We equip operating theatres for a group of hospitals and want keyhole surgery done from a console in the rooms we already have.
Please design a modular surgical robot system: four single-arm carts, a surgeon's console, and a hub on a ceiling pendant.

1. We will take 40 systems a year. Build cost is at most €350,000 a system, with at most €200,000 for all special tooling.
2. Three arms work 8 mm single-use wristed instruments. The fourth carries a 10 mm stereo endoscope. Each arm carries 2 kg.
3. Incisions lie 800 to 1,100 mm above the floor, and up to 1,000 mm from where the arm stands on its cart.
4. The instrument swings about the incision through at least 100° fore and aft and 150° sideways, and travels at least 250 mm in depth. The incision point must stay put even if software errs.
5. Jaws grip with at least 8 N at their tips.
6. Each cart takes at most 600 x 900 mm of floor. Carts and console pass a 1,300 mm door. The whole system weighs at most 1,200 kg.
7. No cart tips on a 10° slope in any pose in which its arm can work.
8. At a stop or mains failure the arms hold. Staff can clear the patient with mains and electronics dead.
9. A sterile barrier separates arm and instrument. Surfaces are wiped with disinfectant, spills stay outside, and no cables hang on the arms.
10. The surgeon sits, with eyes 1,100 to 1,250 mm above the floor, and may lean on the console with 300 N.
11. Supply is 230 V, 3,600 W in all. The ceiling's mounting face is 2,268 mm above the floor.
12. IEC 60601-1 and IEC 80601-2-77 apply.
13. The maker is a medical equipment builder with machining, sheet metal, welding, printing and assembly in house. Its suppliers mould, cast, forge, extrude, form plastics, coat, and make boards and optics.

# The design

**Reaching the incision**

Each arm has two jobs: to bring a point to the incision, and to swing a tool about that point without moving it. I separate them.

For the first job I could put a lift in the cart and let level links swing on upright axes. The motors would then carry no weight. But the lift needs 300 mm of stroke, must guide the whole arm's overturning moment, and still leaves two joints to find for the reach. Instead I use a turret, a shoulder, an elbow and a tilt joint, with the shoulder axis at 980 mm and two links of 325 mm. With the upper arm 15° up and the forearm 54° down, the incision point lies at 800 mm; at 60° up and 30° down it lies at 1,100 mm. The reach is 1,205 and 1,144 mm. The price is that shoulder, elbow and tilt carry weight all the time.

For the second job, software could coordinate the joints about a virtual point, but the brief wants the point safe from software. So the roll axis passes through the incision, and behind the tool a parallelogram of a 220 mm and a 300 mm link keeps the point mechanically. Parallel bars could drive it. Over 120° of swing, though, a bar on a 48 mm pivot pitch has at best 48 x sin 30° = 24 mm of lever at each end of travel, half of what it has in the middle. Steel bands on round pulleys keep their lever everywhere and fit inside closed links about 32 mm thick.

The upper band is the harder worked. It is ten foils of 0.05 mm on a 48 mm pulley, so bending gives 193,000 x 0.05 / 48 = 200 MPa. Spar and payload put about 15 N m on it. That adds 15 / 0.048 = 310 N to 400 N of preload: 710 N on 10 x 0.5 mm is about 140 MPa. Hard 301 stainless yields at about 965 MPa. That doesn't cover fatigue, above all where the foils are welded to their tabs: the band's life must be worked out and tested before release.

**What each joint has to hold**

With the arm straight out, I estimate 18.6 kg beyond the elbow, payload included, centred 0.76 m away: 18.6 x 9.81 x 0.76 = 139 N m. The other joints follow from that.

- Elbow: a 1.25 N m motor through 160 to 1 at 70 % gives 140 N m.
- Shoulder: 139 + 18.6 x 9.81 x 0.325 + 13 for the upper arm = 211 N m, against 265.
- Tilt: about 84 N m, against 105.
- Pitch: 2 x 9.81 x 0.61 for the payload, 3 x 9.81 x 0.40 for the spar and 4 for the links make 28 N m, against 35. Roll sees about the same.
- Turret: it carries no weight on a level floor, and gets a drive of the same size as the shoulder's.

The elbow has no margin. The next reducer would add 2.3 kg and widen the barrel from 124 to 156 mm, close beside the neighbouring arm. I keep the smaller one, whose peak is 229 N m, only if the arm's true weight and the motor's temperature bear it out. Otherwise the larger one must go in.

All six joints are cartridges of one pattern: a hollow strain wave reducer with its own crossed roller bearing, a frameless motor, a spring-applied brake, two encoder rings and a round board. The brake sits on the motor's side, so the elbow's needs only 139 / 160 = 0.87 N m; it has 2. The hollow middle solves the cable question. A tube that turns with the output, 16 mm clear in the first three joints and 11 in the others, takes a signal cable and two 1.8 mm power cores from board to board, so the arm's own wiring stays inside.

Depth comes from a ball screw and a miniature rail in the spar, with 300 mm of travel. The tool stands 114.5 mm from the screw, so a 300 N peak makes a couple of 34 N m. Two rail blocks 40 mm apart take it as 860 N each.

**Between sterile and not**

Four gear motors in the carriage turn sprung discs. A snap-on adapter carries the drape and four captive couplings. Their tangs are wedges of 8° a side, seated by a spring, so they have no play, and they stand off centre so that each engages at one angle only. In the instrument, 0.3 N m on a 3.75 mm capstan radius pulls 80 N. The weaker jaw turns this into 80 x 2.2 / 14 = 12.6 N at its tip, of which I expect about 9 after friction.

**Keeping a narrow cart upright**

Four carts round a table must be narrow, and their castors swivel. With a wheel trailing inward the tipping line is only 166 − 35 = 131 mm from the middle. More iron would help, but the system's weight is limited. So two skids come down on jacks and move the line out to about 210 mm. On a cart of about 200 kg that is worth 0.079 x 200 x 9.81 = 155 N m. Three steel plates of 14 kg and an iron keel round them keep the weight low. Load switches free the arm only with both skids down. On castors alone, with the arm stretched sideways, I estimate that the cart would tip at 4°.

**Forty systems a year**

The tooling limit decides most processes. Each arm link is needed 160 times a year, too few to pay for die-casting tools and too hollow to mill from billet. I sand-cast the five links in A356 round cores, with 4.5 mm walls, 1.5° of draft and 12 mm blends, and machine only the seats. In the upper arm's section of 61 x 106 mm, weight and payload cause less than 10 MPa, so castability and stiffness set the wall. Pitch links and spar need accurate seats and have thin sections, so they are milled.

Most covers are fire-retardant ABS. Plain bends are cut flat and bent hot, and double-curved skins are thermoformed. Injection tools for skins up to a metre wide would use up the budget. Small caps and housings are sintered nylon.

I buy reducers, motors, brakes, rails, castors, jacks, optics, the lifting column and the pendant.

**Console and hub**

The column lifts viewer, armrest and hand controllers together by 100 mm either way. Each hand has seven servo axes; with the shoulder swung forward, about 2 kg at 410 + 290 x sin 28° = 546 mm asks 11 N m of a 14 N m servo. The hub's fans move 24 l/s, so its 235 W warm the air by 235 / (1.2 x 1,005 x 0.024) = 8 K.

**Building and mending**

The cart's frame is welded first, then the turret's seat is milled in it, so that weld distortion doesn't reach the arm. Ballast, keel, skirt and electrics follow. Cartridges are built on the bench. Turret, shoulder and elbow go on in turn, then roll, tilt and pitch as one unit, with the cable threaded at each step. The bands go on slack and are tightened by set screws from outside. Snap-on caps open the joints for service.

**Check against the brief**

The changes asked for below aren't in the model yet; all of them hold up its release, as does the endoscope's lead unless you accept it.

1. Cost and tooling: not costed. Parts, labour and tools must be priced against €350,000 and €200,000 before release. Sand casting, formed sheet and one cartridge pattern serve them.
2. Tools and payload: 8 and 10 mm are met. 2 kg is to be tested, because the elbow needs 139 of its 140 N m.
3. Height and reach: met, with at least 1,144 mm at both heights.
4. Motion: met, with 120°, 180° and 300 mm. The mechanism fixes the point only while turret, shoulder, elbow and tilt stay braked and the skids stay down. Software works those brakes and the jacks, so safety against a software error is missed: a hard-wired switch at the cannula's fork must cut off the jacks' motors and these four joints' brakes and, once the brakes have closed, the joints' motors. Its extra cores may crowd the hollow joints, so their way through has to be worked out, and how the brakes, which now hang on their drive boards, are wired to them. The point's drift under load is to be tested.
5. Grip: to be tested, about 9 N expected.
6. Floor: met. With castors swivelled outward a cart takes 528 x 771 mm. Door: met, the console takes 1,128 mm. Weight: to be weighed; my estimates run from 980 to 1,060 kg.
7. Tipping: to be tested. I estimate 15° with the arm out sideways on skids.
8. Holding: to be tested. If a brake takes 30 ms to close, a fully inserted tip at 60°/s moves about 10 mm before the brake begins to slow it. The depth drive, at up to 150 mm/s, would add 4.5 mm. So the controller must keep roll, pitch and depth together to 100 mm/s at the tip. At the full depth of 314 mm that leaves a swing of at most 100 / 314 = 0.32 rad/s, or 18°/s, and the tip moves 3 mm in those 30 ms. What the arm's weight adds until the brake holds is to be tested. Clearing the patient: missed, for want of an interlock and a crank. Staff draw the tool out, open the cannula's strap and free the cannula from its fork. Then a held button frees the turret from the battery, or a quarter turn of each jack's ring lifts the skids and the cart rolls away. A cart whose arm has been swung sideways must stay on its skids, so a mechanical interlock must keep the skids down, even against the rings, at any turret angle where the cart could tip on its castors, and keep the turret out of those angles while the skids are up. Which angles these are, and how the turret is linked to the four jacks, has to be worked out. The weight-carrying brakes have no release: without a counterbalance the arm would fall on the patient. So the shoulder needs a self-locking hand crank that takes over from its brake, to lift the arm off anyone pinned under it. At the rotor shaft it needs only 211 / (160 x 0.7) = 1.9 N m, but how it takes hold of that hollow shaft, clear of the cables, has to be worked out.
9. Barrier: to be tested with its drape, which isn't drawn. Cables: met on the three instrument arms, but missed on the fourth, where the endoscope's own lead hangs from its camera head. May this one lead stay? A scope coupled through the carriage would have to be developed. A 6 mm kerb and a lip seal guard the turret; sealing against spills is to be tested. Wiping: not shown. Your disinfectants may craze the formed ABS and soak into the sintered nylon, so both must be tried with them, and coated or replaced if they suffer.
10. Surgeon: eye height is met, 1,075 to 1,275 mm. The 300 N is to be tested.
11. Ceiling: met, the pendant is drawn to a mounting face at 2,268 mm. Power: met. Six supplies could deliver 4,200 W together, but the hub needs only 235 W and the arms peak briefly. So each supply is limited to 600 W from the mains: 6 x 600 = 3,600 W. At 90 % that leaves a cart 540 W, while its arm may draw 12 A x 48 V = 576 W and the 24 V side 100 W. The cart's battery adds the missing 136 W, which is 3 A through its 15 A fuse. That it steps in without a dip is to be tested.
12. Standards: missed as drawn, because IEC 60601-1 wants the patient released quickly and safely when power fails. Once the changes under 4 and 8 are made, to be tested.
13. Making: met by the processes named above. Machining, welding and sintering are done in house; suppliers cast the links and form the plastic skins.

design.py (build123d, millimetres) builds the pieces and their assembly, and ends with product, the parts list, where each made piece names the folder of its shop programs. Its other words: bodies: what moves as one, the first standing still; joins: how the copies of a body hold; joints: a tree, each at 0 in the pose drawn; stops: copies that meet at the end of a range; couples: gears, screws, belts and cables; springs: their two ends; cables: drawn only; order: each copy with the way it comes from, and how far; show: about six seconds of the product at work; stands: false if it is held, hung or bolted down; mounted: what a wall, door or bench holds; bends: pressed aside as the other moves; carries: the load of its use; yearly: how many are made in a year; spec: the ratings, loads, sizes and flows of such a product; drives: what moves each axis; tools: tool points with their payload. Part 1 of 6:

FILE: design.py
"""Modular surgical robot: four single-arm carts, a surgeon console, and a hub on its ceiling pendant."""

import math
from bisect import bisect
from collections import namedtuple
from contextlib import contextmanager
from functools import cache, partial
from itertools import accumulate
from types import SimpleNamespace as Sizes

from build123d import *


def both(half):
    return (-half, half)


# ---------------------------------------------------------------- the room
CARTS = [(-1784, -60), (-1045, -75), (1087, -105), (1829, -120)]  # turret axis along x, heading
SCOPE_CART, SCOPE_DOWN = 3, 95  # the cart with the endoscope; its carriage stands this much lower
PENDANT_X, PENDANT_TURN = 2893, -20

# ---------------------------------------------------------------- a cart's arm: x forward, y left, origin under the turret
SHOULDER_Z, UPPER_ARM, FOREARM = 980, 325, 325
UPPER_RISE, FORE_FALL, ROLLED = 45, 45, 5  # angles to the level; the roll link leans to the right
TURRET_SEAT, SHOULDER_SEAT, ELBOW_SEAT = 781, -84, -152  # reducer flanges: z, y, y
ROLL_Y, ROLL_SEAT, ROLL_TAIL = -64, 99, -106  # roll axis; its reducer's flange and the tail, from the tilt axis
ROLL_LINK, LOWER_LINK, UPPER_LINK = 400, 220, 300
LOWER_RISE, TOOL_LEAN = 27, 25  # lower pitch link over the roll axis; tool back from upright
KNUCKLE = (LOWER_LINK * math.sin(math.radians(LOWER_RISE + TOOL_LEAN)), -LOWER_LINK * math.cos(math.radians(LOWER_RISE + TOOL_LEAN)))
TURRET_END, SHOULDER_END, ELBOW_ENDS, WRIST_END, NOSE_END = 92, -150, (-47, -213), -213, 22  # y of the capped faces
NECK = (158, 142)  # turret neck, at its foot and at the shoulder axis
CAST_WALL, CAST_STOCK, BLEND = 4.5, 4, 12
# Link sections: x along the link, y from and to, z from and to, fullness
UPPER_ROWS = [(0, -146, -85, -58, 58, 5), (160, -146, -85, -53, 53, 5), (UPPER_ARM, -146, -85, -49, 49, 5)]
FORE_ROWS = [(0, -209, -153, -49, 49, 5), (160, -209, -153, -44, 44, 5), (FOREARM, -209, -153, -41, 41, 5)]
ROLL_ROWS = [(99, -111, -17, -46, 46, 2), (165, -111, -17, -46, 46, 2), (210, -88, 2, -44, 44, 2.6), (258, -57, 18, -41, 41, 4), (300, -57, 18, -40, 40, 4.5), (ROLL_LINK, -57, 18, -38, 38, 4.5)]

# ---------------------------------------------------------------- joint cartridges, z toward the output
FLANGE, COLLAR, WEB, SEAM = 4, 13, 7, 1  # housing flange; a link's collar and web; gap between links
REAR_BEARING, BOARD, RING_ROOM = 7, 1.6, 7.5
ABUTMENT = Sizes(high=1.5, long=1)  # the rotor shaft's shoulder, which meets the rear bearing's inner ring only
READ_HEAD, READ_GAP = 0.9, 0.3  # an encoder's chip on the board's back, and the air between it and its ring
RING_Z = (READ_HEAD + READ_GAP - RING_ROOM, -3)  # face and back of both rings, from the brake
Nonius = namedtuple("Nonius", "d pairs pole tracks")  # a ring's diameter; pole pairs and pole width of its outer track; from there to the inner, which has one pair less
CLOCK_PIN, CLOCK_ANGLE, SHAFT_FLAT = 3, 45, 1  # a spring pin lets case and output fit one way only; the flat drives the brake
REARS = {  # what lies behind the motor
    "small": Sizes(journal=20, bore=16, bearing=32, brake=46, brake_long=12, brake_nm=0.6, brake_pcd=40, m=2.5, cup=62, pcd=55, tube=14, way=11, grams=110, amps=4,
                   rings=(Nonius(29, 32, 1.28, 3.6), Nonius(44.5, 32, 2, 4))),
    "large": Sizes(journal=30, bore=24, bearing=42, brake=70, brake_long=14, brake_nm=2, brake_pcd=62, m=3, cup=88, pcd=80, tube=20, way=16, grams=300, amps=12,
                   rings=(Nonius(34, 32, 1.5, 3.6), Nonius(55, 64, 1.28, 3.6))),
}


def drive_sizes(rear, discs, **given):
    """A hollow strain wave unit, a frameless motor and a brake with one or two discs, and the places that follow from them."""
    s = Sizes(rear=rear, r=REARS[rear], discs=discs, brake=rear + " twin" * (discs - 1), **given)
    s.brake_long = s.r.brake_long + 5 * (discs - 1)
    s.pilot, s.input_end, s.nose = s.body + 4, s.out_z + 1 - s.long, s.out_z - 3
    s.stack_z = s.input_end - 3.5
    s.wall_z = s.stack_z - s.stack - s.winding - 1
    s.brake_z = s.wall_z - REAR_BEARING
    s.ring_z = s.brake_z - s.brake_long
    s.board_z = s.ring_z - RING_ROOM
    return s


SLIM = "25 slim"  # the reducer of size 25 with a slim motor and brake behind it, for the tilt
DRIVES = {  # rated: the motor's lasting torque through the reducer at 70 %, within the reducer's average load; peak: the reducer's or the driver's; bolts: in case and output
    32: drive_sizes("large", 2, bolts=(6, 12), barrel=156, od=147, flange=11, pcd=132, m=5, screw=25, body=115, depth=32.5, out_z=25, long=65.5, bore=36, shaft=44, out_d=97, out_pcd=72, out_m=5, out_screw=16, input_d=54,
                    ratio=160, rated=265, peak=484, grams=(3060, 900, 400), stator=85, stack=23, winding=5.5, gap=63, rotor=51, motor_nm=2.4, motor_grams=(460, 200)),
    25: drive_sizes("large", 1, bolts=(6, 12), barrel=124, od=115, flange=9, pcd=102, m=4, screw=20, body=90, depth=27.5, out_z=21, long=55.5, bore=29, shaft=35, out_d=76, out_pcd=57, out_m=4, out_screw=14, input_d=42,
                    ratio=160, rated=140, peak=229, grams=(1428, 420, 200), stator=70, stack=18, winding=5, gap=51, rotor=40, motor_nm=1.25, motor_grams=(265, 120)),
    SLIM: drive_sizes("small", 2, bolts=(6, 12), barrel=124, od=115, flange=9, pcd=102, m=4, screw=20, body=90, depth=27.5, out_z=21, long=55.5, bore=29, shaft=35, out_d=76, out_pcd=57, out_m=4, out_screw=14, input_d=38,
                      ratio=160, rated=105, peak=150, grams=(1428, 420, 175), stator=60, stack=21, winding=4.5, gap=43, rotor=33, motor_nm=0.95, motor_grams=(245, 105)),
    17: drive_sizes("small", 1, bolts=(6, 6), barrel=92, od=84, flange=7, pcd=74, m=3, screw=20, body=64, depth=28.5, out_z=20, long=56.5, bore=19, shaft=24, out_d=54, out_pcd=40, out_m=3, out_screw=12, input_d=32,
                    ratio=120, rated=35, peak=70, grams=(680, 200, 120), stator=50, stack=14, winding=4, gap=35, rotor=26, motor_nm=0.42, motor_grams=(114, 49)),
}
CAP_LIP, CAP_WALL, CAP_BARB, CAP_ROOT, CAP_BEADS = 3, 2.5, 0.4, 5.5, 4
CAP_HIGH = {32: 8, 25: 12, SLIM: 8, 17: 13}

# ---------------------------------------------------------------- pitch links and spar: z to the left, 0 in the tool's plane
TRAY_FLOOR, LID = 3, 3
LOWER_ENDS, LOWER_Z = (92, 86), (-31, 0)  # diameters at the two pivots; faces
UPPER_END, UPPER_Z = 68, (-64, -32)
LID_EDGE = 4.3  # the lids' screws stand this far inside the outline all along the walls, and close each link to a box
LOWER_SCREWS = [(x, y) for x in range(28, LOWER_LINK + 1, 48) for y in both((LOWER_ENDS[0] + (LOWER_ENDS[1] - LOWER_ENDS[0]) * x / LOWER_LINK) / 2 - LID_EDGE)]
UPPER_SCREWS = [(x, y) for x in range(0, UPPER_LINK + 1, 60) for y in both(UPPER_END / 2 - LID_EDGE)]
CABLE_WAY = 9
BIG_PULLEY, SMALL_PULLEY, PULLEY_FLANGE, BAND, FOILS = 68, 48, 2.5, 0.5, 10
BANDS = {"Lower": Sizes(long=LOWER_LINK, pulley=BIG_PULLEY, z=(-21.5, -13.5), link=sum(LOWER_ENDS) / 2),
         "Upper": Sizes(long=UPPER_LINK, pulley=SMALL_PULLEY, z=(-48, -38), link=UPPER_END)}  # link: its width at the shoes
SHOE = Sizes(long=24, thick=6, radius=60, z=(-11.8, 7.8), dip=8, socket=3, screw=12)  # one bends each strand inward by dip, pushed by a set screw in the link's wall
TAB = Sizes(long=12, play=0.1, thick=2, corner=2.2, keeper=0.8)  # welded inside a band, it lies in its pulley's keyway; the link's wall stands too near for it to climb out
FIXED_CLOCK, KNUCKLE_CLOCK = -30, -35  # these two pulleys are turned so that their keyways never leave the wrapped arc
PIVOT = Sizes(journal=25, bearing=37, wide=7, head=32, pcd=17, flange=64, flange_pcd=56, top=-23, foot=-49, seat=-53, pinch=0.4)  # the journal is short by pinch, so that its screws clamp the inner rings on their spacer
SPAR = Sizes(foot=83, top=620, corner=16, front=-78, back=-135, half=31, split=4, knuckle=78, edge=5, wall=3, slot=(150, 510))
RAIL = Sizes(u=-96, foot=140, top=520, z=-25, screws=range(155, 520, 50), blocks=(-12, 28))  # size 12 miniature rail; two blocks take the tool's thrust as a couple, 860 N each at the drive's peak
SPINDLE = Sizes(u=-114.5, z=11, d=8, lead=2, foot=136, top=524, thick=8)
BLOCK_AT, TRAVEL = 362, (-190, 110)
CARRIAGE = Sizes(foot=340, top=440, back=-76, front=15, half=36, plate=24, corners=(20, 13), notch=20)
DISCS = [(u, y) for u in (-24, -56) for y in (-19, 19)]
CANNULA_AT, HOLDER = 69, 14
TOOL_TIP, TOOL_D, SCOPE_D = -124, 8, 10

# ---------------------------------------------------------------- a cart's base and column
BASE = Sizes(front=290, rear=-430, half=211, corner=80, skirt=(126, 173), deck=226)
CHASSIS_Z, WHEEL, CASTOR_TRAIL, CASTOR_WIDE, CASTOR_STEM = (150, 170), 100, 35, 84, 18
CASTORS = [(x, y) for x in (225, -350) for y in (-166, 166)]
KEEL = Sizes(foot=25, x=(-250, 125), half=164, spine=(-415, 270), spine_half=70, wall=10)
KEEL_BOLTS = [(x, y) for x in (-236, 111) for y in (-130, 130)]
BALLAST = Sizes(x=(-218, 93), half=146, thick=20, count=3, bolts=[(x, y) for x in (-140, 0) for y in (-115, 115)])  # plates inside the keel
SKID = Sizes(x=(-245, 120), y=190, half=22, z=(23, 43), sole=3)  # the low bar on each side, which comes down on the floor when the cart is parked
SKID_DROP = SKID.z[0] - SKID.sole  # from its raised place to a level floor
JACK = Sizes(x=(-190, 65), y=187, d=38, foot=50, ram=22, stroke=SKID_DROP + 10, ring=(44, 14), flutes=12)  # it stops on its load switch, with stroke to spare for a dip in the floor
KICK_PLATE = Sizes(x=(-445, -350), half=62, thick=10, screws=[(-375, y) for y in (-30, 30)])
DECK_EDGE, DECK_DRAFT = 16, 4
TREAD = Sizes(front=-275, half=88, thick=3, apron=61, screws=[(-335, y) for y in (-45, 45)])  # it runs on down the deck's rear edge
DECK_BOSSES = [(x, y) for x in (180, -300) for y in (-180, 180)]
COLUMN = Sizes(front=125, rear=-365, half=162, corners=(80, 45), seam=-250, waist=470, top=757.5, wall=3)
FRAME_POSTS, FRAME_TUBE, FRAME_WALL = [(x, y) for x in (45, -223) for y in (-85, 85)], 50, 5
TOP_PLATE = Sizes(z=(743, 758), rear=-262)
TOP_COVER_Z, FORMED, COVER_SEAM = 803, 2.5, 0.5
KERB = Sizes(d=178, high=6)  # the top cover rises round the turret, so that what is spilled runs away from it
V_RING = Sizes(wide=6.5, high=8, press=0.3)  # it turns with the turret, and its lip runs on the kerb
DISPLAY, DISPLAY_SEAT = (70, 115), 0.6
HANDLE = Sizes(front=120, rear=-418, half=157, corner=90, thick=10, low=(760.5, 805), high=(905, 933), rise_from=-200)
HANDLE_SCREWS = [(x, y * (HANDLE.half - HANDLE.thick / 2)) for x in (10, -170) for y in (-1, 1)]
COVER_BLOCKS = [(-215, 1), (-215, -1)]  # x and side, within a hand's reach of the rear cover's opening
RECESS = Sizes(half=95, top=430, back=-266, screws=[(y, z) for y in (-72, 72) for z in (270, 385)], panel_z=385)
SOCKETS = {"Mains inlet": (24, 34), "Data socket": (16, 22), "Earth stud": (6, 12), "Video socket": (16, 22), "Camera socket": (20, 26), "Light port": (16, 22), "USB socket": (12, 16)}  # thread, flange
CART_SOCKETS = [("Mains inlet", -46, 0), ("Data socket", -10, 0), ("Earth stud", 17, 0)]
RELEASE_Y = 47  # the turret's release button, guarded by the recess
DESK_SOCKETS = [("Mains inlet", -42, 0), ("Data socket", 22, 0), ("Earth stud", 50, 0), ("Video socket", -6, 0)]
HUB_SOCKETS = [(name, x, -35) for name, x in (("Mains inlet", -165), ("Earth stud", -128), ("Camera socket", -95), ("Light port", -62), *(("Video socket", x) for x in (-28, 4)),
                                              *(("Data socket", 38 + 32 * k) for k in range(len(CARTS) + 1)))]  # video for the console and a room monitor, data for each cart and the console
STOP_Z, DISPLAY_X, HOOK_AT = 781, -235, (-275, 410)

# ---------------------------------------------------------------- the console: x toward the surgeon, y to the surgeon's right
DESK = Sizes(front=480, rear=-500, half=510, bay=305, bay_back=-110, plate=(150, 160), top=290, toe=200)
DESK_CASTORS = [(x, y) for x in (415, -385) for y in (-466, 466)]
SILL, STEP, PEDAL_FLOOR = Sizes(x=(-467, 437), y=335, wide=50, high=100, wall=3), 100, 16  # the sills stand 106 from the castors' stems, which sweep 98
PEDALS = {"Yellow": [(1, 67), (1, 211)], "Blue": [(0, 67), (0, 211)], "Dark": [(0, -67), (0, -211), (1, -211)]}  # step, y
PILLAR = Sizes(x=-300, lower=(170, 204), upper=(216, 250), skirt=760, top=1120, travel=(-100, 100), pitch=110)
HEAD_PLATE, HEAD_TOP = (1120, 1135), 1230
LOOP = Sizes(front=570, half=510, corners=(180, 180), thick=20, rear_z=(810, 950), side_z=(812, 880), front_z=(698, 728))
PAD = Sizes(x=(440, 548), half=390, z=(725, 765))
VIEWER = Sizes(rear=60, tip=400, front=490, half=378, nook=385, nook_half=114, floor=1078, shoulder=1290, rim=1345, top=1385, eyes=(31, 1175), brow=(1205, 1285))
MASTER = Sizes(x=-230, y=240, turned=-3.5, shoulder=960, upper=290, fore=410, housing=(200, 870, 1110), gimbal=190)
MASTER_SPANS = [(-25, 25), (-28, 28), (-30, 50), (-90, 90), (-70, 70), (-150, 50), (-118, 118)]

# ---------------------------------------------------------------- pendant and hub: x toward the viewer
PENDANT = Sizes(ceiling=2268, cap=2184, arm=(2026, 2107), reach=466, head=(1483, 1588), posts=281, foot=640, shelves=(1098, 668))
HUB = Sizes(x=(-180, 228), half=238, high=192, corner=22, wall=2, tray=4, feet=14, bezel=12)

# ================================================================ features
PITCH = {2: 0.4, 2.5: 0.45, 3: 0.5, 4: 0.7, 5: 0.8, 6: 1, 8: 1.25, 10: 1.5, 12: 1.75}
CLEAR = {2: 2.4, 2.5: 2.9, 3: 3.4, 4: 4.5, 5: 5.5, 6: 6.6, 8: 9, 10: 11, 12: 13.5}
HEAD = {2: 3.8, 2.5: 4.5, 3: 5.5, 4: 7, 5: 8.5, 6: 10, 8: 13, 10: 16, 12: 18}
Bearing = namedtuple("Bearing", "bore outer wide")
BEARINGS = {6804: Bearing(20, 32, 7), 6805: Bearing(25, 37, 7), 6806: Bearing(30, 42, 7), 625: Bearing(5, 16, 5), 688: Bearing(8, 16, 5), 6700: Bearing(10, 15, 4), 6702: Bearing(15, 21, 4), "MR84": Bearing(4, 8, 3)}
CUT, UP, DOWN = Mode.SUBTRACT, (0, 0, 1), (0, 0, -1)
Drilled = namedtuple("Drilled", "at way d depth through tap pitch thread sink", defaults=(True, 0, 0, 0, 0))


def plain(at, way, d, depth, through=True):
    return Drilled(Vector(at), Vector(way), d, depth, through)


def sunk(at, way, m, depth):
    """For an ISO 10642 head."""
    return Drilled(Vector(at), Vector(way), CLEAR[m], depth, sink=round(2.24 * m + 0.05, 2))


def tapped(at, way, m, thread, through=False, pitch=None):
    pitch = pitch or PITCH[m]
    return Drilled(Vector(at), Vector(way), round(m - pitch, 2), thread if through else thread + 3 * pitch, through, m, pitch, thread)


def point(place, *at):
    return (place * Pos(*at)).position


def heading(place, way):
    return point(place, *way) - place.position


def frame(at, z, x=UP):
    return Location(Plane(at, x_dir=x, z_dir=z))


def moved(place, holes):
    return [h._replace(at=point(place, *h.at), way=heading(place, h.way)) for h in holes]


def circle_of(pcd, count, z=0, start=0):
    turns = [math.radians(start + 360 * k / count) for k in range(count)]
    return [(pcd / 2 * math.cos(a), pcd / 2 * math.sin(a), z) for a in turns]


def threads_of(holes):
    return [{"male": False, "d": h.tap, "pitch": h.pitch, "from": tuple(h.at), "to": tuple(h.at + h.way * h.thread)} for h in holes if h.tap]


def male(d, pitch, z0, z1):
    return [{"male": True, "d": d, "pitch": pitch, "from": [0, 0, z0], "to": [0, 0, z1]}]


def revolved(profile):
    """The solid of a profile of (diameter, z) about Z."""
    return Solid.revolve(Face(Wire.make_polygon([(d / 2, 0, z) for d, z in profile])), 360, Axis.Z)


def turn(profile, at=Location(), mode=Mode.ADD):
    add(at * revolved(profile), mode=mode)


def ring(outer, inner, z0, z1):
    return [(inner, z0), (outer, z0), (outer, z1), (inner, z1)]


def broken(profile, size=0.4):
    """The profile with a lead-in chamfer on each outside corner."""
    pts = [Vector(d / 2, z) for d, z in profile]
    sense = sum(a.cross(b).Z for a, b in zip(pts, pts[1:] + pts[:1]))
    out = []
    for a, b, c in zip(pts[-1:] + pts, pts, pts[1:] + pts[:1]):
        u, v = b - a, c - b
        square = abs(u.dot(v)) < 1e-6 and u.cross(v).Z * sense > 0 and b.X > 0 and min(u.length, v.length) > 2.4 * size
        out += [b - u.normalized() * size, b + v.normalized() * size] if square else [b]
    return [(round(2 * p.X, 3), round(p.Y, 3)) for p in out]


def drill(holes):
    """Threads stand at their major diameter; a blind hole ends in the drill's point."""
    tools = []
    for h in holes:
        mouth = [(0, -0.5), (h.sink + 1, -0.5), (h.tap or h.d, (h.sink - (h.tap or h.d)) / 2)] if h.sink else [(0, -0.5), (h.tap or h.d, -0.5)]
        if h.through:
            rest = [(h.tap or h.d, h.depth + 0.5), (0, h.depth + 0.5)]
        else:
            rest = [(h.tap, h.thread), (h.d, h.thread)] * bool(h.tap) + [(h.d, h.depth), (0, h.depth + 0.3 * h.d)]
        tools.append(Location(Plane(h.at, z_dir=h.way)) * revolved(mouth + rest))
    add(tools, mode=CUT)


def slab(x, y, z, r=0, mode=Mode.ADD, at=Location()):
    """A block between the given limits, with corners of radius r about Z."""
    with BuildSketch(Plane(at * Pos(sum(x) / 2, sum(y) / 2, min(z))), mode=Mode.PRIVATE) as plan:
        RectangleRounded(abs(x[1] - x[0]), abs(y[1] - y[0]), r) if r else Rectangle(abs(x[1] - x[0]), abs(y[1] - y[0]))
    extrude(plan.sketch, abs(z[1] - z[0]), mode=mode)


def outline(corners, z=0):
    """A face through corners (x, y, radius), counter-clockwise."""
    face = Face(Wire.make_polygon([(x, y, z) for x, y, _ in corners]))
    for x, y, r in corners:
        if r:
            face = face.fillet_2d(r, [face.vertices().sort_by_distance((x, y, z))[0]])
    return face


def inset(corners, by, edges=None):
    """The corners of the outline that runs this much inside; edges moves each edge by a further amount, and leaves the radii."""
    pts, out = [Vector(x, y) for x, y, _ in corners], []
    moves = [by + more for more in edges or [0] * len(pts)]
    for a, b, c, (_, _, r), before, after in zip(pts[-1:] + pts, pts, pts[1:] + pts[:1], corners, moves[-1:] + moves, moves):
        u, v = (b - a).normalized(), (c - b).normalized()
        p = b + (v * before - u * after) / u.cross(v).Z
        out.append((p.X, p.Y, r and max(r - math.copysign(1, u.cross(v).Z) * by, 0.5)))
    return out


def oblong(x, half, r, r_rear=None):
    r_rear = r if r_rear is None else r_rear
    return [(x[0], -half, r_rear), (x[1], -half, r), (x[1], half, r), (x[0], half, r_rear)]


def plate(corners, z, mode=Mode.ADD):
    extrude(outline(corners, z[0]), z[1] - z[0], dir=UP, mode=mode)


def hump(corners, z, edge, wall=0, below=0, draft=4):
    """A drafted block with a round top edge; with wall, the room inside such a shell, which runs on below its rim."""
    lean = math.tan(math.radians(draft))
    foot, top = z[0] - below, z[1] - wall
    block = Solid.make_loft([outline(inset(corners, wall + (h - z[0]) * lean), h).outer_wire() for h in (foot, top)], ruled=True)
    return block.fillet(edge - wall, block.faces().sort_by(Axis.Z)[-1].edges()) if edge else block


def section(x, y0, y1, z0, z1, n, slope=math.tan(math.radians(1.5))):
    """The outline across X at x. n: 2 an ellipse, 6 nearly square. Both halves lean in from z = 0 by the draft."""
    y, half, edges = (y0 + y1) / 2, (y1 - y0) / 2, []
    for high in (z1, z0):
        lean, turns = slope * abs(high), [k * math.pi / 400 for k in range(401)]
        rise = [abs(math.sin(t)) ** (2 / n) if 0 < k < 400 else 0 for k, t in enumerate(turns)]
        fine = [Vector(x, y + (half - lean * r) * math.copysign(abs(math.cos(t)) ** (2 / n), math.cos(t)), high * r) for t, r in zip(turns, rise)]
        run = [0, *accumulate((b - a).length for a, b in zip(fine, fine[1:]))]
        spots = [(bisect(run, s := run[-1] * k / 12) - 1, s) for k in range(1, 12)]
        points = [fine[0], *(fine[i] + (fine[i + 1] - fine[i]) * ((s - run[i]) / (run[i + 1] - run[i])) for i, s in spots), fine[-1]]
        ways = [Vector(0, -lean, way * high).normalized() * (run[-1] / 12) for way in (1, -1)]
        edges.append(Edge.make_spline(points, ways, parameters=list(range(13)), scale=False))
    return Wire(edges)


def beam(rows, wall=0):
    """A smooth solid along X through rows, lofted at even steps on curves that never overshoot them; with wall, the room inside."""
    rates = [[(v - u) / (b[0] - a[0]) for u, v in zip(a, b)] for a, b in zip(rows, rows[1:])]
    slopes = [rates[0], *([2 * p * q / (p + q) if p * q > 0 else 0 for p, q in zip(a, b)] for a, b in zip(rates, rates[1:])), rates[-1]]
    count, sections = 4 * len(rows) - 7, []
    for i in range(count):
        x = rows[0][0] + (rows[-1][0] - rows[0][0]) * i / (count - 1)
        k = min(bisect([r[0] for r in rows], x) - 1, len(rows) - 2)
        h = rows[k + 1][0] - rows[k][0]
        t, sides = (x - rows[k][0]) / h, list(zip(rows[k], rows[k + 1], slopes[k], slopes[k + 1]))
        row = [(1 + 2 * t) * (1 - t) ** 2 * a + t * (1 - t) ** 2 * h * p + t * t * (3 - 2 * t) * b + t * t * (t - 1) * h * q for a, b, p, q in sides]
        steep = [math.hypot(1, 6 * t * (1 - t) * (b - a) / h + (1 - t) * (1 - 3 * t) * p + t * (3 * t - 2) * q) for a, b, p, q in sides]
        sections.append(section(x, *(row[j] + wall * steep[j] * (1 if j % 2 else -1) for j in range(1, 5)), row[5]))
    return Solid.make_loft(sections)


def eased(t, a, b):
    t = min(max(t, 0), 1)
    return a + (b - a) * t * t * (3 - 2 * t)


def rolled(start, angle, legs, thick, edges):
    """An upright band that is cut flat and rolled. legs along its middle: (length, 0) straight, (radius, degrees) to the left; edges(run) gives its lower and upper z."""
    at, run, parts = Vector(start), 0, []
    for size, sweep in legs:
        long, sections = size * math.radians(sweep) if sweep else size, []
        for k in range(9):
            way = Vector(1, 0).rotate(Axis.Z, angle + sweep * k / 8)
            left, first = Vector(-way.Y, way.X), Vector(0, 1).rotate(Axis.Z, angle)
            mid = at + (first - left) * size if sweep else at + way * (long * k / 8)
            low, high = edges(run + long * k / 8)
            sections.append(Wire.make_polygon([mid + left * (side * thick / 2) + Vector(0, 0, z) for side, z in ((-1, low), (1, low), (1, high), (-1, high))]))
        parts.append(Solid.make_loft(sections))
        at, run, angle = mid, run + long, angle + sweep
    return parts[0].fuse(*parts[1:], glue=True, tol=1e-4)


def run_of(legs):
    return sum(size * math.radians(sweep) if sweep else size for size, sweep in legs)


def d_section(d, flat):
    """A circle with a flat this far from its middle, toward +X."""
    with BuildSketch(mode=Mode.PRIVATE) as bore:
        Circle(d / 2)
        with Locations((flat + d / 2, 0)):
            Rectangle(d, d, mode=CUT)
    return bore.sketch


def make_turned(profile, holes=()):
    with BuildPart() as piece:
        turn(profile)
        if holes:
            drill(holes)
    return piece.part


def make_spring(spring):
    """The room that its coils take as fitted."""
    return make_turned(ring(spring.outer, spring.outer - 2 * spring.wire, 0, spring.fitted))


def make_screw(standard, m, long):
    """ISO 4762 socket cap or ISO 10642 countersunk; the origin is where the head bears, or its top if it is sunk."""
    sink, key = standard == "ISO10642", {2: 1.5, 2.5: 2, 3: 2.5, 4: 3, 5: 4, 6: 5, 8: 6, 10: 8}[m]
    head = [(m, -0.62 * m), (2.24 * m, 0), (0, 0)] if sink else [(m, 0), (HEAD[m], 0), (HEAD[m], m), (0, m)]
    with BuildPart() as screw:
        turn([(0, -long), (m, -long), *head])
        with BuildSketch(Plane.XY.offset(0 if sink else m)):
            RegularPolygon((0.8 if sink else 1) * key / 2, 6, major_radius=False)
        extrude(amount=-0.5 * m, mode=CUT)
    return screw.part


# ================================================================ joint cartridges
def flange_holes(s, z, depth):
    return [plain(p, DOWN, CLEAR[s.m], depth) for p in circle_of(s.pcd, s.bolts[0], z)]


def output_circle(s, z):
    return circle_of(s.out_pcd, s.bolts[1], z, 30)


def output_threads(s):
    return [tapped(p, DOWN, s.out_m, 2 * s.out_m + 1) for p in output_circle(s, s.out_z)]


def clock_hole(pcd, z, way, depth, play=0, through=True):
    return plain(circle_of(pcd, 1, z, CLOCK_ANGLE)[0], way, CLOCK_PIN + play, depth, through)


def make_reducer_case(size):
    """Flexspline, case and the outer ring of the crossed roller bearing, with their lip seals."""
    s = DRIVES[size]
    room, way = s.out_d + 0.9, s.shaft + 0.9
    return make_turned(broken([(way, -s.depth), (s.body, -s.depth), (s.body, 0), (s.od, 0), (s.od, s.flange), (s.body, s.flange), (s.body, s.nose), (room, s.nose), (room, 2), (way, 2)], 0.6),
                       [*flange_holes(s, s.flange, s.flange), clock_hole(s.pcd, s.flange, DOWN, s.flange)])


def make_reducer_output(size):
    s = DRIVES[size]
    return make_turned(broken([(s.shaft + 0.9, 2.3), (s.out_d, 2.3), (s.out_d, s.out_z), (s.shaft + 5, s.out_z), (s.shaft + 5, s.out_z - 2), (s.shaft + 0.9, s.out_z - 2)]),
                       [*output_threads(s), clock_hole(s.out_pcd, s.out_z, DOWN, 6, through=False)])


def make_wave_generator(size):
    s = DRIVES[size]
    return make_turned(broken([(s.bore, s.input_end), (s.input_d, s.input_end), (s.input_d, -s.depth - 0.4), (s.shaft, -s.depth - 0.4), (s.shaft, s.nose), (s.bore, s.nose)]))


def make_stator(size):
    s = DRIVES[size]
    top, foot = s.stack_z, s.stack_z - s.stack
    return make_turned([(s.gap, top), (s.gap + 3, top), (s.gap + 3, top + s.winding), (s.stator - 5, top + s.winding), (s.stator - 5, top), (s.stator - 0.6, top), (s.stator, top - 0.3), (s.stator, foot + 0.3), (s.stator - 0.6, foot),
                        (s.stator - 5, foot), (s.stator - 5, foot - s.winding), (s.gap + 3, foot - s.winding), (s.gap + 3, foot), (s.gap, foot)])


def make_rotor(size):
    s = DRIVES[size]
    return make_turned(broken(ring(s.gap - 1.2, s.rotor, s.stack_z - s.stack - 1, s.stack_z + 1)))


def motor_housing_profile(s):
    r, waist, foot = s.r, max(s.stator + 8, s.r.cup), s.stack_z - s.stack
    outside = [(s.od, 0), (s.od, -FLANGE), (s.pilot - 0.1, -FLANGE), (s.pilot - 0.1, -s.depth - 4), (waist, -s.depth - 4)]
    outside += [(waist, s.brake_z), (r.cup, s.brake_z)] * (waist > r.cup) + [(r.cup, s.board_z)]
    inside = [(r.brake + 3, s.board_z), (r.brake + 3, s.brake_z), (r.bearing + 0.02, s.brake_z), (r.bearing + 0.02, s.wall_z), (s.stator - 3, s.wall_z), (s.stator - 3, foot), (s.stator + 0.05, foot),
              (s.stator + 0.05, -s.depth - 1), (s.body + 0.03, -s.depth - 1), (s.body + 0.03, 0)]
    return broken(outside + inside)


def motor_housing_holes(s):
    waist = max(s.stator + 8, s.r.cup)
    return [*flange_holes(s, 0, FLANGE), clock_hole(s.pcd, 0, DOWN, FLANGE, 0.1), *(tapped(p, UP, s.r.m, REAR_BEARING, True) for p in circle_of(s.r.brake_pcd, 3, s.brake_z, 30)),
            *(tapped(p, UP, 2.5, 7) for p in circle_of(s.r.pcd, 3, s.board_z, 90)),
            plain((waist / 2, 0, s.wall_z + 3), (-1, 0, 0), 5, (waist - s.stator) / 2 + 2),  # motor leads
            plain((-s.r.cup / 2, 0, s.brake_z - 6), (1, 0, 0), 4, (s.r.cup - s.r.brake) / 2)]  # brake leads


def make_motor_housing(size):
    return make_turned(motor_housing_profile(DRIVES[size]), motor_housing_holes(DRIVES[size]))


def rotor_shaft_profile(s):
    """Its cup is bonded on the wave generator with retaining compound; rotor, bearing, brake disc and encoder ring follow behind."""
    r, lip, end = s.r, -s.depth - 1, s.ring_z - 2.5
    collar, back = r.journal + 2 * ABUTMENT.high, s.wall_z + ABUTMENT.long
    hollow = [(r.bore, s.wall_z + 4), (s.rotor - 6, s.wall_z + 4), (s.rotor - 6, s.input_end)]
    return broken([(s.input_d + 4, lip), (s.input_d + 4, s.stack_z + 1), (s.rotor - 0.03, s.stack_z + 1), (s.rotor - 0.03, back), (collar, back), (collar, s.wall_z), (r.journal + 0.012, s.wall_z), (r.journal + 0.012, s.brake_z),
                   (r.journal - 0.04, s.brake_z - 0.5), (r.journal - 0.04, end), (r.bore, end), *hollow, (s.input_d + 0.04, s.input_end), (s.input_d + 0.04, lip)], 0.3)


def make_rotor_shaft(size):
    s = DRIVES[size]
    with BuildPart() as shaft:
        turn(rotor_shaft_profile(s))
        slab((s.r.journal / 2 - SHAFT_FLAT, s.r.journal), both(s.r.journal), (s.ring_z - 3, s.brake_z - 0.8), mode=CUT)
    return shaft.part


def cable_tube_profile(s):
    """It turns with the output and keeps the cable off the spinning shaft; its shoulder sets the gap of the output's encoder ring."""
    end, seat = s.ring_z + RING_Z[1] - 2, s.r.tube - 0.04
    return broken([(s.r.way, s.out_z), (s.shaft + 4.95, s.out_z), (s.shaft + 4.95, s.out_z - 2), (s.r.tube + 1, s.out_z - 2), (s.r.tube + 1, end + 2), (seat, end + 2), (seat, end), (s.r.way, end)], 0.3)


def make_cable_tube(size):
    return make_turned(cable_tube_profile(DRIVES[size]))


def make_bearing_ring(bore, outer, wide, inner):
    """The row of balls is drawn as a ridge on the inner ring."""
    mid, seat, ridge = (bore + outer) / 2 + (-0.06 if inner else 0.06), bore if inner else outer, (outer - bore) / 8
    return make_turned(broken([(seat, 0), (mid - ridge, 0), (mid - ridge, 0.25 * wide), (mid + ridge, wide / 2), (mid - ridge, 0.75 * wide), (mid - ridge, wide), (seat, wide)], ridge / 5))


def make_brake(size):
    """Coil body and plates, with the slot in which the discs run; z = 0 is its mounting face."""
    r, long = DRIVES[size].r, DRIVES[size].brake_long
    way, slot = r.journal + 6, r.brake_pcd - 5
    return make_turned([(r.bearing + 1, 0), (r.brake, 0), (r.brake, -long), (way, -long), (way, -4.6), (slot, -4.6), (slot, -2), (way, -2), (way, -0.5), (r.bearing + 1, -0.5)],
                       [plain(p, DOWN, CLEAR[r.m], long) for p in circle_of(r.brake_pcd, 3, 0, 30)])


def make_brake_disc(rear):
    """It slides on the rotor shaft's flat, and comes off with its brake."""
    r = REARS[rear]
    hub = r.journal + 4
    with BuildPart() as disc:
        turn([(0, -1), (hub, -1), (hub, -2.2), (r.brake_pcd - 6, -2.2), (r.brake_pcd - 6, -4.4), (hub, -4.4), (hub, -8), (0, -8)])
        extrude(d_section(r.journal, r.journal / 2 - SHAFT_FLAT + 0.02), -8, mode=CUT)
    return disc.part


def make_motor_ring(rear):
    """Its hub passes between the brake's screws. A gauge on the board's seat holds its face while it is bonded."""
    r, (face, back) = REARS[rear], RING_Z
    way, hub, rim = r.rings[0].d + 1, r.rings[0].d + 5, r.rings[1].d
    return make_turned([(r.journal, -0.5), (hub, -0.5), (hub, back), (rim, back), (rim, face), (way, face), (way, -2.5), (r.journal, -2.5)])


def make_output_ring(rear):
    return make_turned(ring(REARS[rear].rings[0].d, REARS[rear].tube, *RING_Z))


def drive_board_holes(r):
    return circle_of(r.pcd, 3, 0, 90)


def make_drive_board(rear):
    r = REARS[rear]
    with BuildPart() as board:
        with BuildSketch():
            Circle(r.cup / 2)
            Circle(r.way / 2, mode=CUT)
            with Locations(drive_board_holes(r)):
                Circle(2.7 / 2, mode=CUT)
        extrude(amount=BOARD)
    return board.part


# ================================================================ cast links: parted on z = 0
End = namedtuple("End", "kind size at")  # a "carrier" holds a cartridge, a "hub" is bolted to an output, a "cap" end is closed
LEFT, RIGHT, AHEAD, ASTERN = (0, 1, 0), (0, -1, 0), (1, 0, 0), (-1, 0, 0)
ENDS = {
    "turret": [End("carrier", 32, frame((TURRET_SEAT - SHOULDER_Z, 0, 0), ASTERN)), End("carrier", 32, frame((0, SHOULDER_SEAT, 0), RIGHT)), End("cap", 32, frame((0, TURRET_END, 0), LEFT))],
    "upper arm": [End("hub", 32, frame((0, SHOULDER_SEAT, 0), RIGHT)), End("carrier", 25, frame((UPPER_ARM, ELBOW_SEAT, 0), RIGHT)),
                  End("cap", 32, frame((0, SHOULDER_END, 0), RIGHT)), End("cap", 25, frame((UPPER_ARM, ELBOW_ENDS[0], 0), LEFT))],
    "forearm": [End("hub", 25, frame((0, ELBOW_SEAT, 0), RIGHT)), End("hub", SLIM, frame((FOREARM, ELBOW_SEAT, 0), RIGHT)),
                End("cap", 25, frame((0, ELBOW_ENDS[1], 0), RIGHT)), End("cap", SLIM, frame((FOREARM, WRIST_END, 0), RIGHT))],
    "tilt housing": [End("carrier", SLIM, frame((0, ELBOW_SEAT, 0), RIGHT)), End("hub", 17, frame((ROLL_SEAT, ROLL_Y, 0), ASTERN)), End("cap", 17, frame((ROLL_TAIL, ROLL_Y, 0), ASTERN))],
    "roll link": [End("carrier", 17, frame((ROLL_SEAT, ROLL_Y, 0), ASTERN)), End("carrier", 17, frame((ROLL_LINK, ROLL_Y, 0), RIGHT)), End("cap", 17, frame((ROLL_LINK, NOSE_END, 0), LEFT))],
}
CLUTCH_AT = frame((0, ROLL_Y + DRIVES[17].barrel / 2 + 2, 0), LEFT)


def face_of(end):
    """The end's machined face, with z out of the link."""
    return end.at * {"carrier": Pos(0, 0, -FLANGE), "hub": Pos(0, 0, SEAM - FLANGE) * Rot(180, 0, 0), "cap": Pos()}[end.kind]


def seats_of(end):
    """The machined bores of an end, as (diameter, depth under its face), outermost first."""
    s, floor = DRIVES[end.size], DRIVES[end.size].out_z + FLANGE - SEAM
    return {"carrier": [(s.pilot, COLLAR + 0.5)], "hub": [(s.od + 1.5, floor - 2), (s.out_d + 0.03, floor)], "cap": [(s.barrel - 13, CAP_LIP + 0.5)]}[end.kind]


def cored_of(end):
    """The same as cast, with stock."""
    s, (d, deep) = DRIVES[end.size], seats_of(end)[0]
    return [(d - 4, deep - 2), (s.r.tube + 8, deep + WEB + 4)] if end.kind == "hub" else [(d - 4, deep - 0.5)]


def spot_face(s):
    return s.out_pcd + HEAD[s.out_m] + 4


def stepped(steps, above):
    """The profile of bores (diameter, depth) that begin above the face."""
    tops = [above, *(-deep for _, deep in steps)]
    return [(0, above), *(p for (d, deep), top in zip(steps, tops) for p in ((d, top), (d, -deep))), (0, tops[-1])]


def end_holes(end):
    s = DRIVES[end.size]
    if end.kind == "carrier":
        return moved(end.at, [*(tapped(p, DOWN, s.m, COLLAR, True) for p in circle_of(s.pcd, s.bolts[0], -FLANGE)), clock_hole(s.pcd, -FLANGE, DOWN, COLLAR, 0.1)])
    return moved(end.at, [*(plain(p, UP, CLEAR[s.out_m], WEB) for p in output_circle(s, s.out_z)), clock_hole(s.out_pcd, s.out_z, UP, WEB, 0.1)]) if end.kind == "hub" else []


def link_holes(link):
    button = moved(CLUTCH_AT, [tapped((0, 0, 0), DOWN, 16, 10, True, 1)]) if link == "tilt housing" else []
    return [h for end in ENDS[link] for h in end_holes(end)] + button


def barrel(a, b, wall):
    """The round body between two ends, with its stock; with wall, the room inside."""
    long, past = (face_of(a).position - face_of(b).position).length, -1 if wall else CAST_STOCK
    return face_of(a) * revolved(ring(DRIVES[a.size].barrel - 2 * wall, 0, -long - past, past))


def link_bodies(link, wall):
    e, past = ENDS[link], -1 if wall else CAST_STOCK
    less = lambda profile: revolved([(d and d - 2 * wall, z) for d, z in profile])
    if link == "turret":
        high = SHOULDER_Z - TURRET_SEAT - FLANGE
        return [barrel(e[1], e[2], wall), face_of(e[0]) * less([(0, past), (NECK[0], past), (NECK[1], -high), (0, -high)])]
    if link == "upper arm":
        return [barrel(e[0], e[2], wall), barrel(e[1], e[3], wall), beam(UPPER_ROWS, wall)]
    if link == "forearm":
        return [barrel(e[0], e[2], wall), barrel(e[1], e[3], wall), beam(FORE_ROWS, wall)]
    if link == "tilt housing":
        d, long = DRIVES[SLIM].barrel, ROLL_Y - ELBOW_SEAT - FLANGE
        boss = [] if wall else [CLUTCH_AT * revolved([(0, 0), (34, 0), (44, -14), (0, -14)])]
        return [barrel(e[1], e[2], wall), face_of(e[0]) * less([(0, past), (d, past), (d, -18), (DRIVES[17].barrel - 8, -long), (0, -long)]), *boss]
    return [barrel(e[1], e[2], wall), beam([(ROLL_ROWS[0][0] + FLANGE - (-1 if wall else CAST_STOCK), *ROLL_ROWS[0][1:]), *ROLL_ROWS[1:]], wall)]


def blended(bodies, radius):
    whole = bodies[0].fuse(*bodies[1:]).clean().solid()
    return whole.fillet(radius, [edge for edge in whole.edges() if sum(body.shell().distance_to(edge @ 0.5) < 0.001 for body in bodies) > 1])


@cache
def link_skin(link):
    """The outside as cast, blended where its bodies meet."""
    return blended(link_bodies(link, 0), BLEND)


@cache
def link_core(link, prints=CAST_STOCK + 1):
    """In the tilt housing's sharp crotch the core follows the blend, so that the wall stays even."""
    first, *rest = bodies = link_bodies(link, CAST_WALL)
    room = blended(bodies, BLEND + CAST_WALL) if link == "tilt housing" else first.fuse(*rest)
    for end in ENDS[link]:
        *outer, (d, deep) = cored_of(end)
        room = room.cut(face_of(end) * revolved(ring(DRIVES[end.size].barrel + (6 if link == "turret" else -0.5), 0, -deep, 5)))
        room = room.fuse(face_of(end) * revolved(stepped([*outer, (d, deep + 1)], prints)))
    return room.clean().solid()


def make_link(link):
    with BuildPart() as casting:
        add(link_skin(link))
        add(link_core(link), mode=CUT)
        for end in ENDS[link]:
            s, (first, *rest) = DRIVES[end.size], seats_of(end)
            seats = stepped([(s.barrel + 14, 0), first, *rest], CAST_STOCK + 1)
            turn([*seats[:3], (first[0] + 1, 0), (first[0], -0.5), *seats[4:]], face_of(end), CUT)
            if end.kind == "hub":
                turn(ring(spot_face(s), 0, s.out_z + WEB, s.out_z + WEB + 2.5), end.at, CUT)
        drill(link_holes(link))
    return casting.part


def make_cap(size):
    """Its thin ring snaps behind the lip of its barrel with four beads, whose ramps let go when a blade lifts it at the notch. The elbow's has a ledge for the light ring."""
    d, high = DRIVES[size].barrel, CAP_HIGH[size]
    lip, bead, lit, end = d - 13.4, d - 13 + 2 * CAP_BARB, size == 25, -CAP_LIP - 3.5
    with BuildPart() as cap:
        turn(ring(d - 8 * lit, 0, 0, high))
        fillet(cap.edges().sort_by(Axis.Z)[-1], 5)
        if lit:
            turn(ring(d, 0, 0, 2))
        turn(ring(lip - 4, 0, 0, high - CAP_WALL), mode=CUT)
        turn(ring(lip + 3, 0, 0, CAP_ROOT), mode=CUT)  # the ring springs from here
        turn([(lip - 2.4, CAP_ROOT + 0.5), (lip, CAP_ROOT + 0.5), (lip, end + 1), (lip - 0.6, end), (lip - 2.4, end)])
        ridge = revolved([(lip - 1, 0.7 - CAP_LIP), (bead, -CAP_LIP - 0.6), (bead, -CAP_LIP - 1), (lip - 1, end + 0.2)])
        with PolarLocations(0, CAP_BEADS, 45):
            add(ridge & Solid.make_box(d, 10, 20).moved(Pos(0, -5, -10)))
        slab((-d / 2 - 1, 3 - d / 2), both(5), (0, 1), mode=CUT)
        if lit:
            drill([plain((d / 2 - 3, 0, 5), ASTERN, 3, 7)])
    return cap.part


def make_light_ring():
    d = DRIVES[25].barrel
    return make_turned([(d - 7.8, 2), (d + 4, 2), (d + 4, 7), (d - 2, 10), (d - 7.8, 10)])


def make_push_button():
    return make_turned([(0, 4), (20, 4), (22, 2.5), (28, 2.5), (30, 0), (16, 0), (16, -18), (0, -18)])


# ================================================================ pitch links
def tray_plan(long, ends):
    """Two round ends and the tangents between them."""
    a, b = ends[0] / 2, ends[1] / 2
    slope = (a - b) / long
    side = math.sqrt(1 - slope * slope)
    with BuildSketch(mode=Mode.PRIVATE) as plan:
        with BuildLine():
            ThreePointArc((a * slope, a * side), (-a, 0), (a * slope, -a * side))
            Line((a * slope, -a * side), (long + b * slope, -b * side))
            ThreePointArc((long + b * slope, -b * side), (long + b, 0), (long + b * slope, b * side))
            Line((long + b * slope, b * side), (a * slope, a * side))
        make_face()
    return plan.sketch


def pitch_tray(band, ends, z):
    b = BANDS[band]
    extrude(Pos(0, 0, z[0]) * tray_plan(b.long, ends), z[1] - z[0] - LID, dir=UP)
    extrude(Pos(0, 0, z[0] + TRAY_FLOOR) * tray_plan(b.long, [b.pulley + 2 * (BAND + TAB.keeper)] * 2), z[1] - z[0], dir=UP, mode=CUT)


def sleeve_screws(at, z, clock=0):
    return [(at[0] + x, at[1] + y, z) for x, y, _ in circle_of(PIVOT.flange_pcd, 4, 0, 45 + clock)]


def shoe_threads(band):
    b = BANDS[band]
    return [tapped((b.long / 2, side * b.link / 2, sum(b.z) / 2), (0, -side, 0), 4, (b.link - b.pulley) / 2 - BAND - TAB.keeper, True) for side in (-1, 1)]


def dowel_holes(z, way, d):
    """Two pins beside the three screws carry the knee's torque."""
    return [plain(p, way, d, 6, False) for p in circle_of(PIVOT.pcd, 3, z)[1:]]


ON_KEYWAY = frame((0, 0, 0), RIGHT, AHEAD)  # y along the pulley's axis, z outward


def keyway(band, through=False):
    """For a band's tab: across, along the axis from the pulley's free end, and outward."""
    b = BANDS[band]
    floor = round(math.sqrt((b.pulley / 2 - TAB.thick) ** 2 - (TAB.long / 2) ** 2) - 0.1, 1)
    return both(TAB.long / 2), (b.z[0] - 5, b.z[1] + (5 if through else 0.2)), (floor, b.pulley / 2 + 1)


def make_pulley(profile, holes, way):
    with BuildPart() as pulley:
        turn(profile)
        slab(*way, TAB.corner, CUT, ON_KEYWAY)
        drill(holes)
    return pulley.part


def make_band_tab(band):
    b = BANDS[band]
    with BuildPart() as tab:
        turn(ring(b.pulley, b.pulley - 2 * TAB.thick, b.z[0] - 1, b.z[1] + 1))
        slab(both((TAB.long - TAB.play) / 2), b.z, (0, b.pulley), TAB.corner, Mode.INTERSECT, ON_KEYWAY)
    return tab.part


def lower_link_holes():
    s, z = DRIVES[17], LOWER_Z[0]
    return [*(plain(p, UP, CLEAR[3], -z - s.out_z) for p in output_circle(s, z)), *(sunk(p, UP, 3, TRAY_FLOOR) for p in sleeve_screws((LOWER_LINK, 0), z)),
            *(tapped((x, y, LOWER_Z[1] - LID), DOWN, 3, 8) for x, y in LOWER_SCREWS), *shoe_threads("Lower"),
            *moved(Rot(180, 0, 0), [clock_hole(s.out_pcd, s.out_z, UP, 4.5, 0.1, False)])]


def make_lower_link():
    s, floor = DRIVES[17], LOWER_Z[0] + TRAY_FLOOR
    with BuildPart() as link:
        pitch_tray("Lower", LOWER_ENDS, LOWER_Z)
        fillet(link.faces().sort_by(Axis.Z)[0].edges(), 3)
        turn(ring(s.od + 2, 0, -s.flange - PULLEY_FLANGE - s.m - 1, 0), mode=CUT)  # room for the fixed pulley's flange and screws
        turn(ring(s.out_d + 4, 0, floor, 2 - s.out_z))
        turn(ring(s.out_d + 0.03, 0, -s.out_z, 0), mode=CUT)  # pilot of the reducer's output
        slab((-CABLE_WAY, s.out_d / 2 + 8), both(CABLE_WAY / 2), (floor, 0), CABLE_WAY / 2 - 0.2, CUT)
        turn(ring(SMALL_PULLEY + 0.1, 0, LOWER_Z[0], floor), Pos(LOWER_LINK, 0), CUT)
        for x, y, z in output_circle(s, LOWER_Z[0]):
            turn(ring(7, 0, z, z + 4), Pos(x, y), CUT)
        drill(lower_link_holes())
    return link.part


def lower_lid_holes():
    return [sunk((x, y, LID), DOWN, 3, LID) for x, y in LOWER_SCREWS]


def make_lower_lid():
    with BuildPart() as lid:
        extrude(tray_plan(LOWER_LINK, LOWER_ENDS), LID, dir=UP)
        turn(ring(DRIVES[17].od + 2, 0, 0, LID), mode=CUT)
        drill(lower_lid_holes())
    return lid.part


def upper_link_holes():
    z = UPPER_Z[0]
    return [*(plain((x + u, v, z), UP, CLEAR[4], PIVOT.seat - z) for x in (0, UPPER_LINK) for u, v, _ in circle_of(PIVOT.pcd, 3, 0, 180 if x == 0 else 0)),
            *(plain((x, y, z), UP, CLEAR[3], UPPER_Z[1] - LID - z) for x, y in UPPER_SCREWS),
            *dowel_holes(PIVOT.seat, DOWN, 4.02), *shoe_threads("Upper")]


UPPER_COUNTERBORES = [plain((x, y, UPPER_Z[0]), UP, 6, 7) for x, y in UPPER_SCREWS]

def make_upper_link():
    floor = UPPER_Z[0] + TRAY_FLOOR
    with BuildPart() as link:
        pitch_tray("Upper", (UPPER_END, UPPER_END), UPPER_Z)
        fillet(link.faces().sort_by(Axis.Z)[0].edges(), 4)
        for x, way in ((0, 1), (UPPER_LINK, -1)):
            turn(ring(PIVOT.head + 6, 0, floor, PIVOT.seat + 2), Pos(x, 0))
            turn(ring(PIVOT.head + 0.03, 0, PIVOT.seat, UPPER_Z[1]), Pos(x, 0), CUT)
            slab((x - 3.5 * way, x + 26 * way), both(3.5), (floor, UPPER_Z[1]), 3.3, CUT)  # cable groove
            for u, v, z in circle_of(PIVOT.pcd, 3, UPPER_Z[0], 90 + 90 * way):
                turn(ring(7.5, 0, z, z + 2), Pos(x + u, v), CUT)
        for h in UPPER_COUNTERBORES:
            turn(ring(h.d, 0, 0, h.depth), Pos(h.at), CUT)
        drill(upper_link_holes())
    return link.part


def upper_lid_holes():
    return [tapped((x, y, LID), DOWN, 3, LID, True) for x, y in UPPER_SCREWS]


def make_upper_lid():
    with BuildPart() as lid:
        extrude(tray_plan(UPPER_LINK, (UPPER_END, UPPER_END)), LID, dir=UP)
        for x in (0, UPPER_LINK):
            turn(ring(SMALL_PULLEY + 2, 0, 0, LID), Pos(x, 0), CUT)
        drill(upper_lid_holes())
    return lid.part


PITCH_DRIVE = DRIVES[17]
PULLEY_Z = (BANDS["Lower"].z[0] - 0.5, BANDS["Lower"].z[1] + 0.5)
FIXED_PULLEY = broken([(PITCH_DRIVE.body + 0.05, PULLEY_Z[0]), (BIG_PULLEY, PULLEY_Z[0]), (BIG_PULLEY, -PITCH_DRIVE.flange - PULLEY_FLANGE), (PITCH_DRIVE.od, -PITCH_DRIVE.flange - PULLEY_FLANGE),
                       (PITCH_DRIVE.od, -PITCH_DRIVE.flange), (PITCH_DRIVE.body + 0.05, -PITCH_DRIVE.flange)], 0.5)
PIVOT_SLEEVE = broken([(PIVOT.bearing + 0.02, PIVOT.top), (PIVOT.flange, PIVOT.top), (PIVOT.flange, LOWER_Z[0] + TRAY_FLOOR), (SMALL_PULLEY, LOWER_Z[0] + TRAY_FLOOR), (SMALL_PULLEY, PIVOT.foot), (PIVOT.bearing + 0.02, PIVOT.foot),
                       (PIVOT.bearing + 0.02, PIVOT.foot + PIVOT.wide), (PIVOT.bearing - 3, PIVOT.foot + PIVOT.wide), (PIVOT.bearing - 3, PIVOT.top - PIVOT.wide), (PIVOT.bearing + 0.02, PIVOT.top - PIVOT.wide)])
PIVOT_SLEEVE_HOLES, JOURNAL_TOP = [tapped(p, DOWN, 3, 5, True) for p in sleeve_screws((0, 0), PIVOT.top)], PIVOT.top - PIVOT.pinch
PIVOT_SHAFT = broken([(CABLE_WAY, JOURNAL_TOP), (PIVOT.journal, JOURNAL_TOP), (PIVOT.journal, PIVOT.foot), (PIVOT.journal + 3, PIVOT.foot), (PIVOT.journal + 3, PIVOT.foot - 1), (PIVOT.head, PIVOT.foot - 1),
                      (PIVOT.head, PIVOT.seat), (CABLE_WAY, PIVOT.seat)])
PIVOT_SHAFT_HOLES = [*(tapped(p, DOWN, 4, 9) for p in circle_of(PIVOT.pcd, 3, JOURNAL_TOP, 180)), *(tapped(p, UP, 4, 9) for p in circle_of(PIVOT.pcd, 3, PIVOT.seat, 180)),
                     *dowel_holes(JOURNAL_TOP, DOWN, 4.02), *dowel_holes(PIVOT.seat, UP, 4.02)]
MOVING_PULLEY = broken([(CABLE_WAY, PIVOT.top), (PIVOT.journal + 3, PIVOT.top), (PIVOT.journal + 3, PULLEY_Z[0]), (BIG_PULLEY, PULLEY_Z[0]), (BIG_PULLEY, PULLEY_Z[1]), (BIG_PULLEY - 8, PULLEY_Z[1]),
                        (BIG_PULLEY - 8, -16), (CABLE_WAY, -16)])
PIVOT_KEEPER = broken(ring(PIVOT.journal + 3, CABLE_WAY, PIVOT.top, PIVOT.top + 3))


def keeper_holes(top):
    return [plain(p, DOWN, CLEAR[4], top - PIVOT.top) for p in circle_of(PIVOT.pcd, 3, top, 180)]


ON_PITCH_CASE = Rot(0, 0, 90 - LOWER_RISE - FIXED_CLOCK) * Rot(180, 0, 0)  # the reducer as the fixed pulley sees it: its nose centres the pulley, its pin clocks it, and its six screws clamp it
FIXED_PULLEY_HOLES = moved(ON_PITCH_CASE, [*(plain(p, UP, CLEAR[PITCH_DRIVE.m], PULLEY_FLANGE) for p in circle_of(PITCH_DRIVE.pcd, PITCH_DRIVE.bolts[0], PITCH_DRIVE.flange)),
                                           clock_hole(PITCH_DRIVE.pcd, PITCH_DRIVE.flange, UP, PULLEY_FLANGE, 0.1)])
MOVING_PULLEY_HOLES = [*keeper_holes(-16), *(h._replace(depth=-16 - PIVOT.top, through=True) for h in dowel_holes(PIVOT.top, UP, 4.02))]


def make_fixed_pulley():
    return make_pulley(FIXED_PULLEY, FIXED_PULLEY_HOLES, keyway("Lower"))


def make_pivot_sleeve():
    return make_pulley(PIVOT_SLEEVE, PIVOT_SLEEVE_HOLES, keyway("Upper"))


def make_pivot_shaft():
    return make_turned(PIVOT_SHAFT, PIVOT_SHAFT_HOLES)


def make_moving_pulley():
    return make_pulley(MOVING_PULLEY, MOVING_PULLEY_HOLES, keyway("Lower", True))


def make_pivot_keeper():
    return make_turned(PIVOT_KEEPER, keeper_holes(PIVOT.top + 3))


def band_plan(b, out):
    """What lies within the foil that is this far from the pulleys: round both, and inward over the two shoes."""
    reach = b.pulley / 2 + BAND + SHOE.radius
    shoe = Vector(b.long / 2, reach - SHOE.dip)
    slant = math.asin(reach / shoe.length) - math.atan2(shoe.Y, shoe.X)
    normal, r = Vector(math.sin(slant), math.cos(slant)), b.pulley / 2 + out
    leaves, meets = normal * r, shoe - normal * (reach - r)
    with BuildSketch(mode=Mode.PRIVATE) as plan:
        with BuildLine():
            for x, way in ((0, 1), (b.long, -1)):
                ThreePointArc((x + way * leaves.X, leaves.Y), (x - way * r, 0), (x + way * leaves.X, -leaves.Y))
                ThreePointArc((meets.X, way * meets.Y), (shoe.X, way * (r - SHOE.dip)), (b.long - meets.X, way * meets.Y))
                for side in (-1, 1):
                    Line((x + way * leaves.X, side * leaves.Y), (x + way * meets.X, side * meets.Y))
        make_face()
    return plan.sketch
